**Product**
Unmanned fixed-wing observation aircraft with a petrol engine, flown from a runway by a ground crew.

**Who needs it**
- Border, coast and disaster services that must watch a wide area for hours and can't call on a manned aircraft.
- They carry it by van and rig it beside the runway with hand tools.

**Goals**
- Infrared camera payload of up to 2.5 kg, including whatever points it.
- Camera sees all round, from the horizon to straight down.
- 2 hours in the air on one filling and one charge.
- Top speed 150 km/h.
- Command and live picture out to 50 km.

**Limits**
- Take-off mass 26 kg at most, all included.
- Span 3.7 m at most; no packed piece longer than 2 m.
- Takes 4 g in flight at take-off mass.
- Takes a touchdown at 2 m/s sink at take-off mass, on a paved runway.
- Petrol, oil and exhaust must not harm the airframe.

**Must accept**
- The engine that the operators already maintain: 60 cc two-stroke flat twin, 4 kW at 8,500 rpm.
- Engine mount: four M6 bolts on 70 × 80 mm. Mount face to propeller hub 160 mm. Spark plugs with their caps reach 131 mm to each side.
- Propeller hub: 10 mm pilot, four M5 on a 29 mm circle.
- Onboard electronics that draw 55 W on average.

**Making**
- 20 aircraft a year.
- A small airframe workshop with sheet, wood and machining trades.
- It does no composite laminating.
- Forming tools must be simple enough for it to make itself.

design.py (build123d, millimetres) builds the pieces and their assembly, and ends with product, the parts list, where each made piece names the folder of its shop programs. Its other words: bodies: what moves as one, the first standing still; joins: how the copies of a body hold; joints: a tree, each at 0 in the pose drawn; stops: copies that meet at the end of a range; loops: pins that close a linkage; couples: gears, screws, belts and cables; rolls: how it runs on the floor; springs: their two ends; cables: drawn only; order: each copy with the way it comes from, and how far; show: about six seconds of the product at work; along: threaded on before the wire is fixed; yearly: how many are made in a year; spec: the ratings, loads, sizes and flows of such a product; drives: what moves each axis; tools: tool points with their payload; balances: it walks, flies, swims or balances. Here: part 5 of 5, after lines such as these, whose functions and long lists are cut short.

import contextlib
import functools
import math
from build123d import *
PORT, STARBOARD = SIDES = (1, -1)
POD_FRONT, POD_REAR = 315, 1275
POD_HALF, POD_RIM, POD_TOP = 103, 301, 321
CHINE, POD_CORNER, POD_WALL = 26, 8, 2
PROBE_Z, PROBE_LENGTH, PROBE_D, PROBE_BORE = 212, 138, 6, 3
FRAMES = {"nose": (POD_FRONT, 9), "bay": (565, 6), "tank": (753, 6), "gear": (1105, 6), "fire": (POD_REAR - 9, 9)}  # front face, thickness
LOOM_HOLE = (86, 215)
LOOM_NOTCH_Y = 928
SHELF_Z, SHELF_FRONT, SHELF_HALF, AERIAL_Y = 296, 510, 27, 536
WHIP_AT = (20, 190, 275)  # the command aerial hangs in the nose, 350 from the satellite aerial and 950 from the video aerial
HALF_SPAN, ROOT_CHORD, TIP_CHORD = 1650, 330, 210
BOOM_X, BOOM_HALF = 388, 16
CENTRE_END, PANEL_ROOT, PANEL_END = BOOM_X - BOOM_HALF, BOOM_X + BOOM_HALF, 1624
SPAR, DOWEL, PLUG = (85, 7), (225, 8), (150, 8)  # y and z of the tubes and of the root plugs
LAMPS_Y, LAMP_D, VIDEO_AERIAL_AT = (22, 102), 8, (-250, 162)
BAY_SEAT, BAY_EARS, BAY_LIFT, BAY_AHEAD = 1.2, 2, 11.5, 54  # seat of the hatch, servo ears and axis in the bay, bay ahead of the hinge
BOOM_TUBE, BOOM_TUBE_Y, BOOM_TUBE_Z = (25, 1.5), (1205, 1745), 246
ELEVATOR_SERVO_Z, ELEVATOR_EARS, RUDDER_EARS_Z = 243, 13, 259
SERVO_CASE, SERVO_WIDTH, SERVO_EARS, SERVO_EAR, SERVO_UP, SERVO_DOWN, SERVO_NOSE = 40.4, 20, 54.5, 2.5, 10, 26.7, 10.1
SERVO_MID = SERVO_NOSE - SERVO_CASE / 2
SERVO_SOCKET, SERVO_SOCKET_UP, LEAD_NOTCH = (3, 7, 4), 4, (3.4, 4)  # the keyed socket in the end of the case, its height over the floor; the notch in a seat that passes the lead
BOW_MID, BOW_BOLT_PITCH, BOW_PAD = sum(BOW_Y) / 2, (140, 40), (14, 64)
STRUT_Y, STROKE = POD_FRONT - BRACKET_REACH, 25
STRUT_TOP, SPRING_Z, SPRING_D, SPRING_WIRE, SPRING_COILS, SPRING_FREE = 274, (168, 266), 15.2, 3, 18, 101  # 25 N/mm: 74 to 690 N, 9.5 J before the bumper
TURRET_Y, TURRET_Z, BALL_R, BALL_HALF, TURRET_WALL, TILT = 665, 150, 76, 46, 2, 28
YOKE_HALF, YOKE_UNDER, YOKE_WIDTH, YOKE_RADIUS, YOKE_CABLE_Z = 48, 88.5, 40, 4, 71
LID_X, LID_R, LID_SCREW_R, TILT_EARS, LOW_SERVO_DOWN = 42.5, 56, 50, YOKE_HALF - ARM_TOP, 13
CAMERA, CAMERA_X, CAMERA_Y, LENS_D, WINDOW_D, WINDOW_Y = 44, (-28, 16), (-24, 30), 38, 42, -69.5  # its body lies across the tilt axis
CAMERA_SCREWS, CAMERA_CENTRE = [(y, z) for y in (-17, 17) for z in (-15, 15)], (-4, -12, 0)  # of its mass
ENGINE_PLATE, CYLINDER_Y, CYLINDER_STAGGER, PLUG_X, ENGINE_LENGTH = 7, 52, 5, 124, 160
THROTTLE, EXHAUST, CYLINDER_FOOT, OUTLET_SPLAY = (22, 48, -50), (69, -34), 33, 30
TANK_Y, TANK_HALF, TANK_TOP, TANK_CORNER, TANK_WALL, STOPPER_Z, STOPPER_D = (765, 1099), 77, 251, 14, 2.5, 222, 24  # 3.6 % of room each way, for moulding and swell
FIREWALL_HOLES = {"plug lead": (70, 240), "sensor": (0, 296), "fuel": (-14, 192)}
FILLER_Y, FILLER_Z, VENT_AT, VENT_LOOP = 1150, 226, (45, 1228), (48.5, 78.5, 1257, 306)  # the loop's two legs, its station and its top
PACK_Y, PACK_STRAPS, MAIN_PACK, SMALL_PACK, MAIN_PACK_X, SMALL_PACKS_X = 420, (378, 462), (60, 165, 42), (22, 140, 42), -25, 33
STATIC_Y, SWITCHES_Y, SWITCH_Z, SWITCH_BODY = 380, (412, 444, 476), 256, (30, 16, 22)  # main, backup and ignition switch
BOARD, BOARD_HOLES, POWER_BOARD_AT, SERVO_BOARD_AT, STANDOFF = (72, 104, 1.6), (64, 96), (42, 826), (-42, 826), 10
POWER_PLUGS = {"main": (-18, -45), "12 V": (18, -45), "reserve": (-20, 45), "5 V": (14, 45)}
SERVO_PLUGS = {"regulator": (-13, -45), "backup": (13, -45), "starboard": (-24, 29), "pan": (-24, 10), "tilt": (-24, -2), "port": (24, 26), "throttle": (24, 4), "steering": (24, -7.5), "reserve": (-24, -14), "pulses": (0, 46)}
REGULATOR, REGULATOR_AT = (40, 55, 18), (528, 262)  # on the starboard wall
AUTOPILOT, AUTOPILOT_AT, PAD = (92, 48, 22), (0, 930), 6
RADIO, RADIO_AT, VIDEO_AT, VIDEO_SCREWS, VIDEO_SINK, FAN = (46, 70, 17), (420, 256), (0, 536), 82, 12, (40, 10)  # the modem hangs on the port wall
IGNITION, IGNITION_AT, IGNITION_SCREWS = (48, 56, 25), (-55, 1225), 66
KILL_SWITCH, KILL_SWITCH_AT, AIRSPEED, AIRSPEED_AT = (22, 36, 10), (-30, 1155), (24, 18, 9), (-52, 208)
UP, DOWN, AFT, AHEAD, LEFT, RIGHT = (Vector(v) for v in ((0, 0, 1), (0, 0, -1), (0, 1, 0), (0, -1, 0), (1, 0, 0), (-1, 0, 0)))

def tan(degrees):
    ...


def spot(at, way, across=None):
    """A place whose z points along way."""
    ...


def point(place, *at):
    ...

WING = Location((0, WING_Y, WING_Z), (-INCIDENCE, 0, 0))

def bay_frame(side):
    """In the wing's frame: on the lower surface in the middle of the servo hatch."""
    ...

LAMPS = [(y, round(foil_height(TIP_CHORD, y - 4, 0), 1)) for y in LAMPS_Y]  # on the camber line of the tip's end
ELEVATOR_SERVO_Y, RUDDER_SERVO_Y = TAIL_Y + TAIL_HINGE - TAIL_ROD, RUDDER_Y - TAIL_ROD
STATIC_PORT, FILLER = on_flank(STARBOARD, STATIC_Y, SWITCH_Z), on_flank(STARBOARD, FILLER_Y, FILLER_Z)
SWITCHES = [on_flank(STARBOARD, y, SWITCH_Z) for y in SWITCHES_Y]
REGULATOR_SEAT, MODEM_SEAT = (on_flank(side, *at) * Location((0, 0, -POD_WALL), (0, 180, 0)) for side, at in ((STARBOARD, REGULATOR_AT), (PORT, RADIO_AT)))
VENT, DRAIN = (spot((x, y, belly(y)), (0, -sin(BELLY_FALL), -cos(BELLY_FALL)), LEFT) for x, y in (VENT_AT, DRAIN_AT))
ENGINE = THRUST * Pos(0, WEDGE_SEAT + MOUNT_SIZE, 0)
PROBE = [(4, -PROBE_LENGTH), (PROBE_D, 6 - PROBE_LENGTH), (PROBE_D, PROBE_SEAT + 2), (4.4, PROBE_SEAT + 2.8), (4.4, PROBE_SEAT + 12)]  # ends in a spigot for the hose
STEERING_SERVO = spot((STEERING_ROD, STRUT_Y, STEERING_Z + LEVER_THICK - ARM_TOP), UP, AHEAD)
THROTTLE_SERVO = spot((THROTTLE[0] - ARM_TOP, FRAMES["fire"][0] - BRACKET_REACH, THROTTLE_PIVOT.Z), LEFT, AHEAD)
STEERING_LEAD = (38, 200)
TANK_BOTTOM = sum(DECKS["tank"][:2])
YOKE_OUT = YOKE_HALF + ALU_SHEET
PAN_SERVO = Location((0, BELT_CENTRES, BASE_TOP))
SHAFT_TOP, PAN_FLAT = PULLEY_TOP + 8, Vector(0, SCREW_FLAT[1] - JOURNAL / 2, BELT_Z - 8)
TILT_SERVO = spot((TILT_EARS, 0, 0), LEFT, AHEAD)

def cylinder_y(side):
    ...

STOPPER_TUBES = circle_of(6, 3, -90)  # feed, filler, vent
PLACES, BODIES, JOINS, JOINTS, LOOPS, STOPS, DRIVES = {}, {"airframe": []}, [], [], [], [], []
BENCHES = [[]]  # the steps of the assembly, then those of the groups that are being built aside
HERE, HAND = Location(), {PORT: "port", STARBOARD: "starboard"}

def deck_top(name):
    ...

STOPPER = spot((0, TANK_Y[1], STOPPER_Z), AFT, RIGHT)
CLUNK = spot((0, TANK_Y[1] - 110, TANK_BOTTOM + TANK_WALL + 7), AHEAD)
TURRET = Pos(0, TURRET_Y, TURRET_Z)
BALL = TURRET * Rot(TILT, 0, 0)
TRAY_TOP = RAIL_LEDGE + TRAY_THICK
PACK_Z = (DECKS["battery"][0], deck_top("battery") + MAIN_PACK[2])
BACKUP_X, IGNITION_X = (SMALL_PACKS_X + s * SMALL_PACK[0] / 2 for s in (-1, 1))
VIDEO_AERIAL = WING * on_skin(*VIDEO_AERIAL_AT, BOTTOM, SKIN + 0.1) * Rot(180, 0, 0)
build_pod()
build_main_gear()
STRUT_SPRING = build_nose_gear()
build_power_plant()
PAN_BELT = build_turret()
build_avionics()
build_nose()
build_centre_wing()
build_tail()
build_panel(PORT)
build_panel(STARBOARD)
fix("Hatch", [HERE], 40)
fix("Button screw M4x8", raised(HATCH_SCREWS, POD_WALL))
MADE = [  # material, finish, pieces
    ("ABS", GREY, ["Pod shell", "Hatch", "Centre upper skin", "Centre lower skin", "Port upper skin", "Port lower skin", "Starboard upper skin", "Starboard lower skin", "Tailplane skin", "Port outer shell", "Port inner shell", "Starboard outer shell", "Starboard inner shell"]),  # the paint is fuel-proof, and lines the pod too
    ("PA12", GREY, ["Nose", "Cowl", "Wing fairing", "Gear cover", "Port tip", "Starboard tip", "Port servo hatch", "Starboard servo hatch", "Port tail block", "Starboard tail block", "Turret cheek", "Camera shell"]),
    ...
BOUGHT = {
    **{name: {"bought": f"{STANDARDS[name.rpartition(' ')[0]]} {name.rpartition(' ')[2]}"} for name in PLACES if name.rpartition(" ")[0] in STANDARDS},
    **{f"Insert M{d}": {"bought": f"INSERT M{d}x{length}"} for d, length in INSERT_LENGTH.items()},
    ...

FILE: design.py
def cable(d, finish, *way):
    """A cable along corner points; a name among them says which body carries those that follow."""
    body, corners = "airframe", []
    for item in way:
        if isinstance(item, str):
            body = item
        else:
            corners.append((body, Vector(item)))
    runs = [b[1] - a[1] for a, b in zip(corners, corners[1:])]
    wants = [0] + [0.5 + 3.5 * d * tan(u.get_angle(v) / 2) for u, v in zip(runs, runs[1:])] + [0]
    room = [min(1, 0.97 * run.length / (a + b + 0.01)) for run, a, b in zip(runs, wants, wants[1:])]
    through = [(*corners[0], runs[0])]
    for k, (body, at) in enumerate(corners[1:-1], 1):
        back = wants[k] * min(room[k - 1 : k + 1])
        through += [(body, at - runs[k - 1].normalized() * back, runs[k - 1]), (body, at + runs[k].normalized() * back, runs[k])]
    return {"d": d, "finish": finish, "through": [[b, list(at), list(run.normalized())] for b, at, run in through + [(*corners[-1], runs[-1])]]}


def to_autopilot(side, row, x, up):
    """The last two corners of a lead into one of the autopilot's sockets."""
    at = Vector(AUTOPILOT_AT[0] + side * x, AUTOPILOT_AT[1] + 8 * row, TRAY_TOP + PAD + AUTOPILOT[2] - 3)
    return at + UP * up, at


def from_servo(place, out=10, down=SERVO_DOWN):
    return [point(place, SERVO_NOSE + k, 0, SERVO_SOCKET_UP - down) for k in (-SERVO_SOCKET[0], out)]


def at_switch(number, terminal, out=18):
    """The last two corners of a lead onto a switch's upper (1) or lower (-1) terminal."""
    return [point(SWITCHES[number], 8 * terminal, 0, -POD_WALL - SWITCH_BODY[2] - k) for k in (out, 0)]


def at_regulator(y, z, out=18):
    return [point(REGULATOR_SEAT, -z, y, REGULATOR[2] + k) for k in (out, 0)]


def at_board(board, plug, x=0, up=24):
    """The last two corners of a lead into one of a board's plugs, from above."""
    middle, plugs = (POWER_BOARD_AT, POWER_PLUGS) if board == "power" else (SERVO_BOARD_AT, SERVO_PLUGS)
    at = Vector(*middle, TRAY_TOP + STANDOFF + BOARD[2]) + Vector(plugs[plug]) + LEFT * x
    return at + UP * up, at


def lane(x, z, end=TURRET_Y):
    """Through an upper window of the bay frame, and on over the turret."""
    return (x, BAY_Y - 6, z), (x, end, z)


def from_pack(x, y, z):
    return (x, y, PACK_Z[1]), (x, y, z)


def turret_lead(y):
    """Down the pan shaft, round the yoke's starboard arm and in through the trunnion."""
    way = [(0, y, SHAFT_TOP + 13), "pan", (0, y, YOKE_UNDER - 9), (-YOKE_HALF + 12, y, YOKE_CABLE_Z), (-YOKE_OUT - 11, y, YOKE_CABLE_Z), (-YOKE_OUT - 11, y, 0)]
    return [w if isinstance(w, str) else point(TURRET, *w) for w in way] + ["tilt", point(TURRET, BALL_TURN, y, 0)]


def wing_leads(side):
    plug = lambda x, y=0, z=0: point(WING, side * x, PLUG[0] + y, PLUG[1] + z)
    bay, boom, over_pins = WING * bay_frame(side), side * BOOM_X, BOOM_TUBE_Z + 7
    aileron_servo = bay * spot((side * BAY_EARS, SERVO_MID, BAY_LIFT), LEFT * side, AHEAD)
    down_the_boom = lambda x, z: [plug(BOOM_X - 8, 3, z / 2), plug(BOOM_X + x, 3, z / 2), plug(BOOM_X + x, 16, z - 7), (boom + x, 1170, over_pins + z), (boom + x, BOOM_TUBE_Y[1] - 16, over_pins + z)]
    rudder_servo, tunnel = spot((boom, RUDDER_SERVO_Y, RUDDER_EARS_Z), UP, AHEAD), RUDDER_EARS_Z - 1
    to_lamp = lambda at: [point(WING, side * x, *at) for x in (PANEL_END - 2, HALF_SPAN - 12)]
    leads = [
        cable(5, SIGNAL, *at_board("servo", HAND[side], up=37)[::-1], (side * 15, 1080, POD_TOP - 8), (side * 15, plug(0).Y, POD_TOP - 8), plug(15), plug(CENTRE_END - 8)),
        cable(3, SIGNAL, plug(BOOM_X - 8, -6), plug(BOOM_X + 8, -6)),
        cable(SERVO_LEAD, SIGNAL, *from_servo(aileron_servo), point(bay, -side * 48, -22, 22), plug(1020, -22), plug(460), plug(PANEL_ROOT + 8)),
        cable(2, SIGNAL, plug(PANEL_ROOT + 8, -5), plug(460, -5), plug(1020, -30), plug(1055, -32), plug(1095, -34, 8), plug(1190, -34, 7), plug(1220, -32), plug(1570, -32, -1), *to_lamp(LAMPS[1])),
        cable(2, SIGNAL, *to_lamp(LAMPS[1])[::-1], *to_lamp(LAMPS[0])),
        cable(SERVO_LEAD, SIGNAL, *down_the_boom(0, 1.5), (boom, BOOM_TUBE_Y[1] + 2, over_pins + 1.5), (boom, BOOM_TUBE_Y[1] + 13, tunnel), (boom, RUDDER_SERVO_Y - 27, tunnel), *from_servo(rudder_servo, 17)[::-1]),
    ]
    if side == PORT:
        elevator_servo = spot((boom - ELEVATOR_EARS, ELEVATOR_SERVO_Y, ELEVATOR_SERVO_Z), RIGHT, AHEAD)
        leads.append(cable(SERVO_LEAD, SIGNAL, *down_the_boom(1.5, -1.5), (boom + 4, BOOM_TUBE_Y[1] - 2, ELEVATOR_SERVO_Z), *from_servo(elevator_servo)[::-1]))
    return leads


def video_feeder():
    """Along the port side, and into the centre wing beside the looms."""
    x, y = VIDEO_AERIAL_AT
    entry, start = point(WING, 0, y - 6, 4), (30, VIDEO_AT[1] + 14)
    return cable(2.5, SIGNAL, (*start, VIDEO_TOP), (*start, 250), *lane(50, 284), (30, 780, 300), (4, 820, POD_TOP - 5), (-4, 1000, POD_TOP - 4), (-4, entry.Y, POD_TOP - 5), entry + RIGHT * 4, point(WING, x + 60, y, 4), *[point(VIDEO_AERIAL, 0, 0, z) for z in (15.5, 3)])


def plug_lead(side):
    x, z = FIREWALL_HOLES["plug lead"]
    cap = point(ENGINE, side * PLUG_X, cylinder_y(side), -16)
    start = Vector(*IGNITION_AT, deck_top("gear") + IGNITION[2]) + Vector(6 * side, -10 * side - 2, 0)
    across = [(x, start.Y + 12, z + 4)] if side == PORT else []
    return cable(6, SILICONE, start, (start.X, start.Y, z + 4), *across, (side * x, POD_REAR - 16, z), (side * x, POD_REAR + 19, z), *[point(ENGINE, side * PLUG_X, y, -38) for y in (14, cylinder_y(side))], cap)


def stopper_tube(number, *along):
    return [point(STOPPER, *STOPPER_TUBES[number], z) for z in along]


def vent_hose():
    """Loops 55 above a full tank, so that it can't siphon, and ends under the belly, far below the exhausts."""
    rising, falling, y, top = VENT_LOOP
    loop = [(rising, y - 70, 232), (rising, y, 232), (rising, y, top), (falling, y, top), (falling, y, 208), (*VENT_AT, 192)]
    return cable(5, HOSE, *stopper_tube(2, 16, 45), *loop, *[point(VENT, 0, 0, z) for z in (-32, -18)])


POWER, RETURN, SIGNAL, SILICONE, HOSE, SERVO_LEAD = "red rubber", "black rubber", "black rubber", "black silicone", "yellow rubber", 2.4
LOOM_X, LOOM_Z = LOOM_HOLE
BAY_Y, TANK_FRAME_Y, GEAR_FRAME_Y = (FRAMES[name][0] for name in ("bay", "tank", "gear"))
CUT_OUT_TOP, VIDEO_TOP, BALL_TURN = deck_top("gear") + KILL_SWITCH[2], deck_top("battery") + RADIO[2], CAMERA_X[0] - 3
MAIN, BACKUP, SPARK = range(3)  # the switches

# Rails, none of them shown:
#   14.8 V, 25 A: main pack > main switch > servo regulator and power board
#   7.4 V, 25 A: servo regulator > servo board > nine servos (2.6 A each at stall, 23.4 A together; 0.3 A in flight), each behind a 3 A fuse of its own, and the tip lamps
#   6.6 V, 25 A: backup pack > backup switch > servo board, whose ideal diodes pass the higher of its two inlets. Both take either lead; the 14.8 V plug fits neither
#   5 V, 3 A: power board, from the main pack or the servo rail > autopilot > radio modem, satellite aerial, airspeed sensor
#   12 V, 3 A: power board, behind a 6.3 A fuse > video transmitter with its fan > camera
#   6.6 V, 1 A: ignition pack > ignition switch > cut-out (opened by the autopilot or on loss of its signal) > ignition unit > both plugs; either stops the engine
#   The packs and the regulator have a lead for each pole; the other cables are multi-core and carry their own return. Two hours take 74 % of the main pack.
#   Each pack guards itself against a short. The plugs on the leads, the slack that lets a servo be drawn out and unplugged, and the ties that hold the looms to the frames, are left off
#   The hoses are pushed over their spigots and wired on, but are drawn end to end with them
# Outputs of the autopilot, through the servo board: steering and throttle along the port wall; ailerons, rudders and elevator through the wing plugs; pan directly; tilt through the pan shaft.
# Inputs: airspeed sensor, satellite aerial, radio modem, the volts of main pack and servo rail, and engine speed, from which it counts the fuel. The Hall sensor times the ignition. The servos hold without brakes.
CABLES = [
    cable(4.5, POWER, *from_pack(MAIN_PACK_X, SWITCHES_Y[MAIN], SWITCH_Z - 5), *at_switch(MAIN, -1)),
    cable(4.5, POWER, *at_switch(MAIN, 1, 34)[::-1], *at_regulator(-19, 8, 39)),
    cable(4.5, RETURN, *from_pack(MAIN_PACK_X, 492, REGULATOR_AT[1] - 8), *at_regulator(-19, -8, 24)),
    cable(3, POWER, *at_switch(MAIN, 1, 11)[::-1], (-62, 430, 284), *lane(-54, 284), (-20, 745, 296), *at_board("power", "main", -2.5)),
    cable(3, RETURN, *from_pack(MAIN_PACK_X, 498, 236), (-40, 530, 250), *lane(-54, 280), (-16, 738, 296), *at_board("power", "main", 2.5)),
    cable(4, POWER, *at_regulator(4, 8, 15)[::-1], *lane(-73, 284), *at_board("servo", "regulator", -3.6)),
    cable(4, RETURN, *at_regulator(4, -8, 15)[::-1], *lane(-71, 277), *at_board("servo", "regulator", 3.6)),
    cable(4, POWER, *from_pack(BACKUP_X, SWITCHES_Y[BACKUP], SWITCH_Z - 5), *at_switch(BACKUP, -1)),
    cable(4, POWER, *at_switch(BACKUP, 1, 14)[::-1], (-62, 464, 290), *lane(-66, 290), *at_board("servo", "backup", -3.6)),
    cable(4, RETURN, *from_pack(BACKUP_X, 486, 280), (-56, 500, 290), *lane(-60, 290), *at_board("servo", "backup", 3.6)),
    cable(3, POWER, *from_pack(IGNITION_X, SWITCHES_Y[SPARK], 240), (-30, SWITCHES_Y[SPARK], 240), *at_switch(SPARK, -1)),
    cable(3, POWER, *at_switch(SPARK, 1, 12)[::-1], (-66, 490, 240), (-74, 510, LOOM_Z - 2), (-LOOM_X, 550, LOOM_Z - 2), (-LOOM_X, GEAR_FRAME_Y + 22, LOOM_Z - 2), (KILL_SWITCH_AT[0] - 5, 1142, LOOM_Z - 8), (KILL_SWITCH_AT[0] - 5, 1142, CUT_OUT_TOP)),
    cable(2.5, RETURN, *from_pack(IGNITION_X, 487, 232), (-60, 508, 228), (2.8 - LOOM_X, 550, LOOM_Z + 0.5), (2.8 - LOOM_X, GEAR_FRAME_Y + 20, LOOM_Z + 0.5), (KILL_SWITCH_AT[0], 1146, LOOM_Z - 5), (KILL_SWITCH_AT[0], 1146, CUT_OUT_TOP)),
    cable(3, POWER, (KILL_SWITCH_AT[0], 1168, CUT_OUT_TOP), (KILL_SWITCH_AT[0], 1168, 216), (IGNITION_AT[0] - 14, 1203, 216), (IGNITION_AT[0] - 14, 1203, deck_top("gear") + IGNITION[2])),
    cable(SERVO_LEAD, SIGNAL, *to_autopilot(STARBOARD, 1, 38, 15)[::-1], (-LOOM_X + 6, LOOM_NOTCH_Y, 296), (-LOOM_X, LOOM_NOTCH_Y, 270), (-LOOM_X, LOOM_NOTCH_Y, LOOM_Z + 2), (-LOOM_X, GEAR_FRAME_Y + 18, LOOM_Z + 2), (KILL_SWITCH_AT[0] + 5, 1138, LOOM_Z - 3), (KILL_SWITCH_AT[0] + 5, 1142, CUT_OUT_TOP)),
    *[plug_lead(side) for side in SIDES],
    cable(SERVO_LEAD, SILICONE, point(ENGINE, 0, ENGINE_LENGTH - 30, 26), point(ENGINE, 0, ENGINE_LENGTH - 30, 34.5), point(ENGINE, 0, 0, 34.5), (0, POD_REAR + 6, 296), (0, POD_REAR - 17, 296), (0, POD_REAR - 17, 246), (IGNITION_AT[0] + 18, 1248, 240), (IGNITION_AT[0] + 18, 1248, deck_top("gear") + IGNITION[2])),
    cable(4.5, SIGNAL, *at_board("servo", "pulses", up=32)[::-1], *to_autopilot(STARBOARD, -2, 34, 19)),
    cable(3, POWER, *at_board("servo", "reserve")[::-1], *at_board("power", "reserve")),
    cable(3, POWER, *at_board("power", "5 V")[::-1], *to_autopilot(PORT, -2, 39, 14)),
    cable(3, POWER, *at_board("power", "12 V")[::-1], *lane(62, 284)[::-1], (30, VIDEO_AT[1] - 14, 250), (30, VIDEO_AT[1] - 14, VIDEO_TOP)),
    cable(3, SIGNAL, *[point(MODEM_SEAT, -12, 26, RADIO[2] + k) for k in (0, 12)], (72, 480, 284), (74, 890, 284), (66, 912, 304), *to_autopilot(PORT, -1, 38, 16)),
    cable(2.5, SIGNAL, *[point(MODEM_SEAT, -12, -26, RADIO[2] + k) for k in (0, 12)], (56, POD_FRONT + 20, 284), (WHIP_AT[0], 250, 288), Vector(WHIP_AT) + UP * 12.5, Vector(WHIP_AT) + UP * 3),
    video_feeder(),
    cable(3, SIGNAL, (15, AERIAL_Y + 20, 304), (36, BAY_Y - 4, 302), (38, BAY_Y + 20, 302), (36, 860, 303), *to_autopilot(PORT, -2, 30, 16)),
    cable(SERVO_LEAD, SIGNAL, (AIRSPEED_AT[0] - 8, 329, 217), (AIRSPEED_AT[0] - 8, 329, 232), (-74, 385, 294), (-76, 880, 294), *to_autopilot(STARBOARD, 0, 38, 15)),
    cable(SERVO_LEAD, SIGNAL, *from_servo(STEERING_SERVO, 12), (STEERING_LEAD[0], STRUT_Y - 22, STEERING_LEAD[1]), (STEERING_LEAD[0], 338, STEERING_LEAD[1]), (LOOM_X - 10, 345, LOOM_Z), (LOOM_X, 400, LOOM_Z), (LOOM_X, LOOM_NOTCH_Y - 3, LOOM_Z), (LOOM_X, LOOM_NOTCH_Y - 3, 270), (LOOM_X - 8, 890, 294), (2, 886, 294), *at_board("servo", "steering", up=30)),
    cable(SERVO_LEAD, SIGNAL, *from_servo(THROTTLE_SERVO, 14), (40, 1170, 206), (LOOM_X, GEAR_FRAME_Y + 24, LOOM_Z), (LOOM_X, LOOM_NOTCH_Y + 3, LOOM_Z), (LOOM_X, LOOM_NOTCH_Y + 3, 270), (LOOM_X - 6, 896, 294), (-4, 892, 294), *at_board("servo", "throttle", up=30)),
    cable(SERVO_LEAD, SIGNAL, *from_servo(TURRET * PAN_SERVO, 14), (50, TURRET_Y + 20, 246), (56, TURRET_Y + 14, 278), (20, 745, 284), (-42, 766, 290), (-42, 800, 296), *at_board("servo", "pan")),
    cable(SERVO_LEAD, SIGNAL, (-30, VIDEO_AT[1], VIDEO_TOP), (-30, VIDEO_AT[1], 236), (40, BAY_Y - 14, 270), (40, BAY_Y + 20, 284), (30, TURRET_Y + 1.3, 306), *turret_lead(1.3), point(BALL, BALL_TURN, CAMERA_Y[1] + 12, 0), point(BALL, -6, CAMERA_Y[1] + 12, 0), point(BALL, -6, CAMERA_Y[1], 0)),
    cable(SERVO_LEAD, SIGNAL, *at_board("servo", "tilt", up=28)[::-1], (-66, TANK_FRAME_Y - 10, 302), (-34, TURRET_Y - 1.3, 308), *turret_lead(-1.3), point(BALL, BALL_TURN, -4, -32), point(BALL, 21, -19, -32), *from_servo(BALL * TILT_SERVO, 9, LOW_SERVO_DOWN)[::-1]),
    *wing_leads(PORT),
    *wing_leads(STARBOARD),
    cable(5, "clear", (0, PROBE[-1][1], PROBE_Z), (0, 80, PROBE_Z), (AIRSPEED_AT[0] + 8, 280, 250), (AIRSPEED_AT[0] + 8, 329, 250), (AIRSPEED_AT[0] + 8, 329, 217)),
    cable(5, "clear", *[point(PLACES["Static port"][0], 0, 0, z) for z in (-18, -46)], (AIRSPEED_AT[0], 329, 244), (AIRSPEED_AT[0], 329, 217)),
    cable(4, "brass", *stopper_tube(1, -22, -45), (-30, TANK_Y[1] - 65, TANK_BOTTOM + TANK_WALL + 4)),  # the filler tube reaches the floor, and drains the tank too
    cable(4, "brass", *stopper_tube(2, -22, -45), (0, TANK_Y[1] - 110, TANK_TOP - TANK_WALL - 3), (0, TANK_Y[0] + 2 * TANK_CORNER, TANK_TOP - TANK_WALL - 3)),  # the vent tube ends over the fuel
    cable(5, HOSE, *stopper_tube(0, -22, -50), point(CLUNK, 0, 0, -30), CLUNK.position),
    cable(5, HOSE, *stopper_tube(0, 16, 40), (FIREWALL_HOLES["fuel"][0], 1190, FIREWALL_HOLES["fuel"][1]), (FIREWALL_HOLES["fuel"][0], POD_REAR + 8, FIREWALL_HOLES["fuel"][1]), point(ENGINE, -8, THROTTLE[1] - 42, -56), point(ENGINE, -8, THROTTLE[1] - 27, -56)),
    cable(5, HOSE, *stopper_tube(1, 16, FILLER_Y - TANK_Y[1]), *[point(FILLER, 0, 0, z) for z in (-44, -26)]),
    vent_hose(),
]

product = {
    "name": "Twin-boom pusher observation aircraft, 3.3 m span",
    "yearly": 20,
    "pieces": {**{name: {"folder": name.lower().replace(" ", "_"), "material": material, "finish": finish} for material, finish, names in MADE for name in names}, **BOUGHT},
    "bodies": BODIES,
    "joins": JOINS,
    "joints": JOINTS,
    "loops": LOOPS,
    "stops": STOPS,
    "couples": [PAN_BELT],
    "springs": [{"copy": STRUT_SPRING[0], "from": ["fork", [0, STRUT_Y, SPRING_Z[0]]], "to": ["steering", [0, STRUT_Y, SPRING_Z[1]]]}],
    "cables": CABLES,
    "order": BENCHES[0],
    "drives": DRIVES,
    "tools": [{"on": "Camera-1", "at": list(point(BALL, *CAMERA_CENTRE)), "payload_kg": 1.5}],  # what the turret leaves of 2.5 kg
    "balances": True,
    "rolls": {"along": list(AHEAD), "wheels": [["port wheel", "Tyre-1"], ["starboard wheel", "Tyre-2"], ["nose wheel", "Tyre-3"]]},
    "show": [
        {"move": {"port aileron": 20, "starboard aileron": -15, "elevator": 25, "port rudder": 25, "starboard rudder": 25, "steering": -30, "propeller": 360}, "seconds": 1.2},
        {"move": {"port aileron": -15, "starboard aileron": 20, "elevator": -25, "port rudder": -25, "starboard rudder": -25, "steering": 30, "propeller": 1080}, "seconds": 1.2},
        {"move": {"port aileron": 0, "starboard aileron": 0, "elevator": 0, "port rudder": 0, "starboard rudder": 0, "steering": 0, "throttle": 35, "pan": 90, "tilt": -28, "propeller": 2160}, "seconds": 1.2},
        {"move": {"roll": 600, "elevator": 15, "pan": -90, "tilt": 45, "propeller": 5040}, "seconds": 2.4},
    ],
    "spec": {
        "grams": 22800,  # an estimate: 26 kg at take-off less 3.2 kg of fuel
        "size": [2 * HALF_SPAN, None, None],
        "volts": 14.8,
        "watts": 55,
        "run_hours": 2,
        "loads": [{"on": "Gear plate-1", "newtons": 3200, "way": list(DOWN), "at": [0, BOW_MID, deck_top("gear")]}],  # touching down at 2 m/s
        "flows": [{"of": "petrol", "bar": 0.1, "in": list(point(CLUNK, 0, 0, 25)), "out": list(stopper_tube(0, 15)[0]), "bore": 2.5}],
        "hot": {"Engine-1": 90, "Crankshaft-1": 80, "Throttle lever-1": 40, "Cylinder-1": 190, "Cylinder-2": 190, "Silencer-1": 260, "Starboard silencer-1": 260},
    },
}
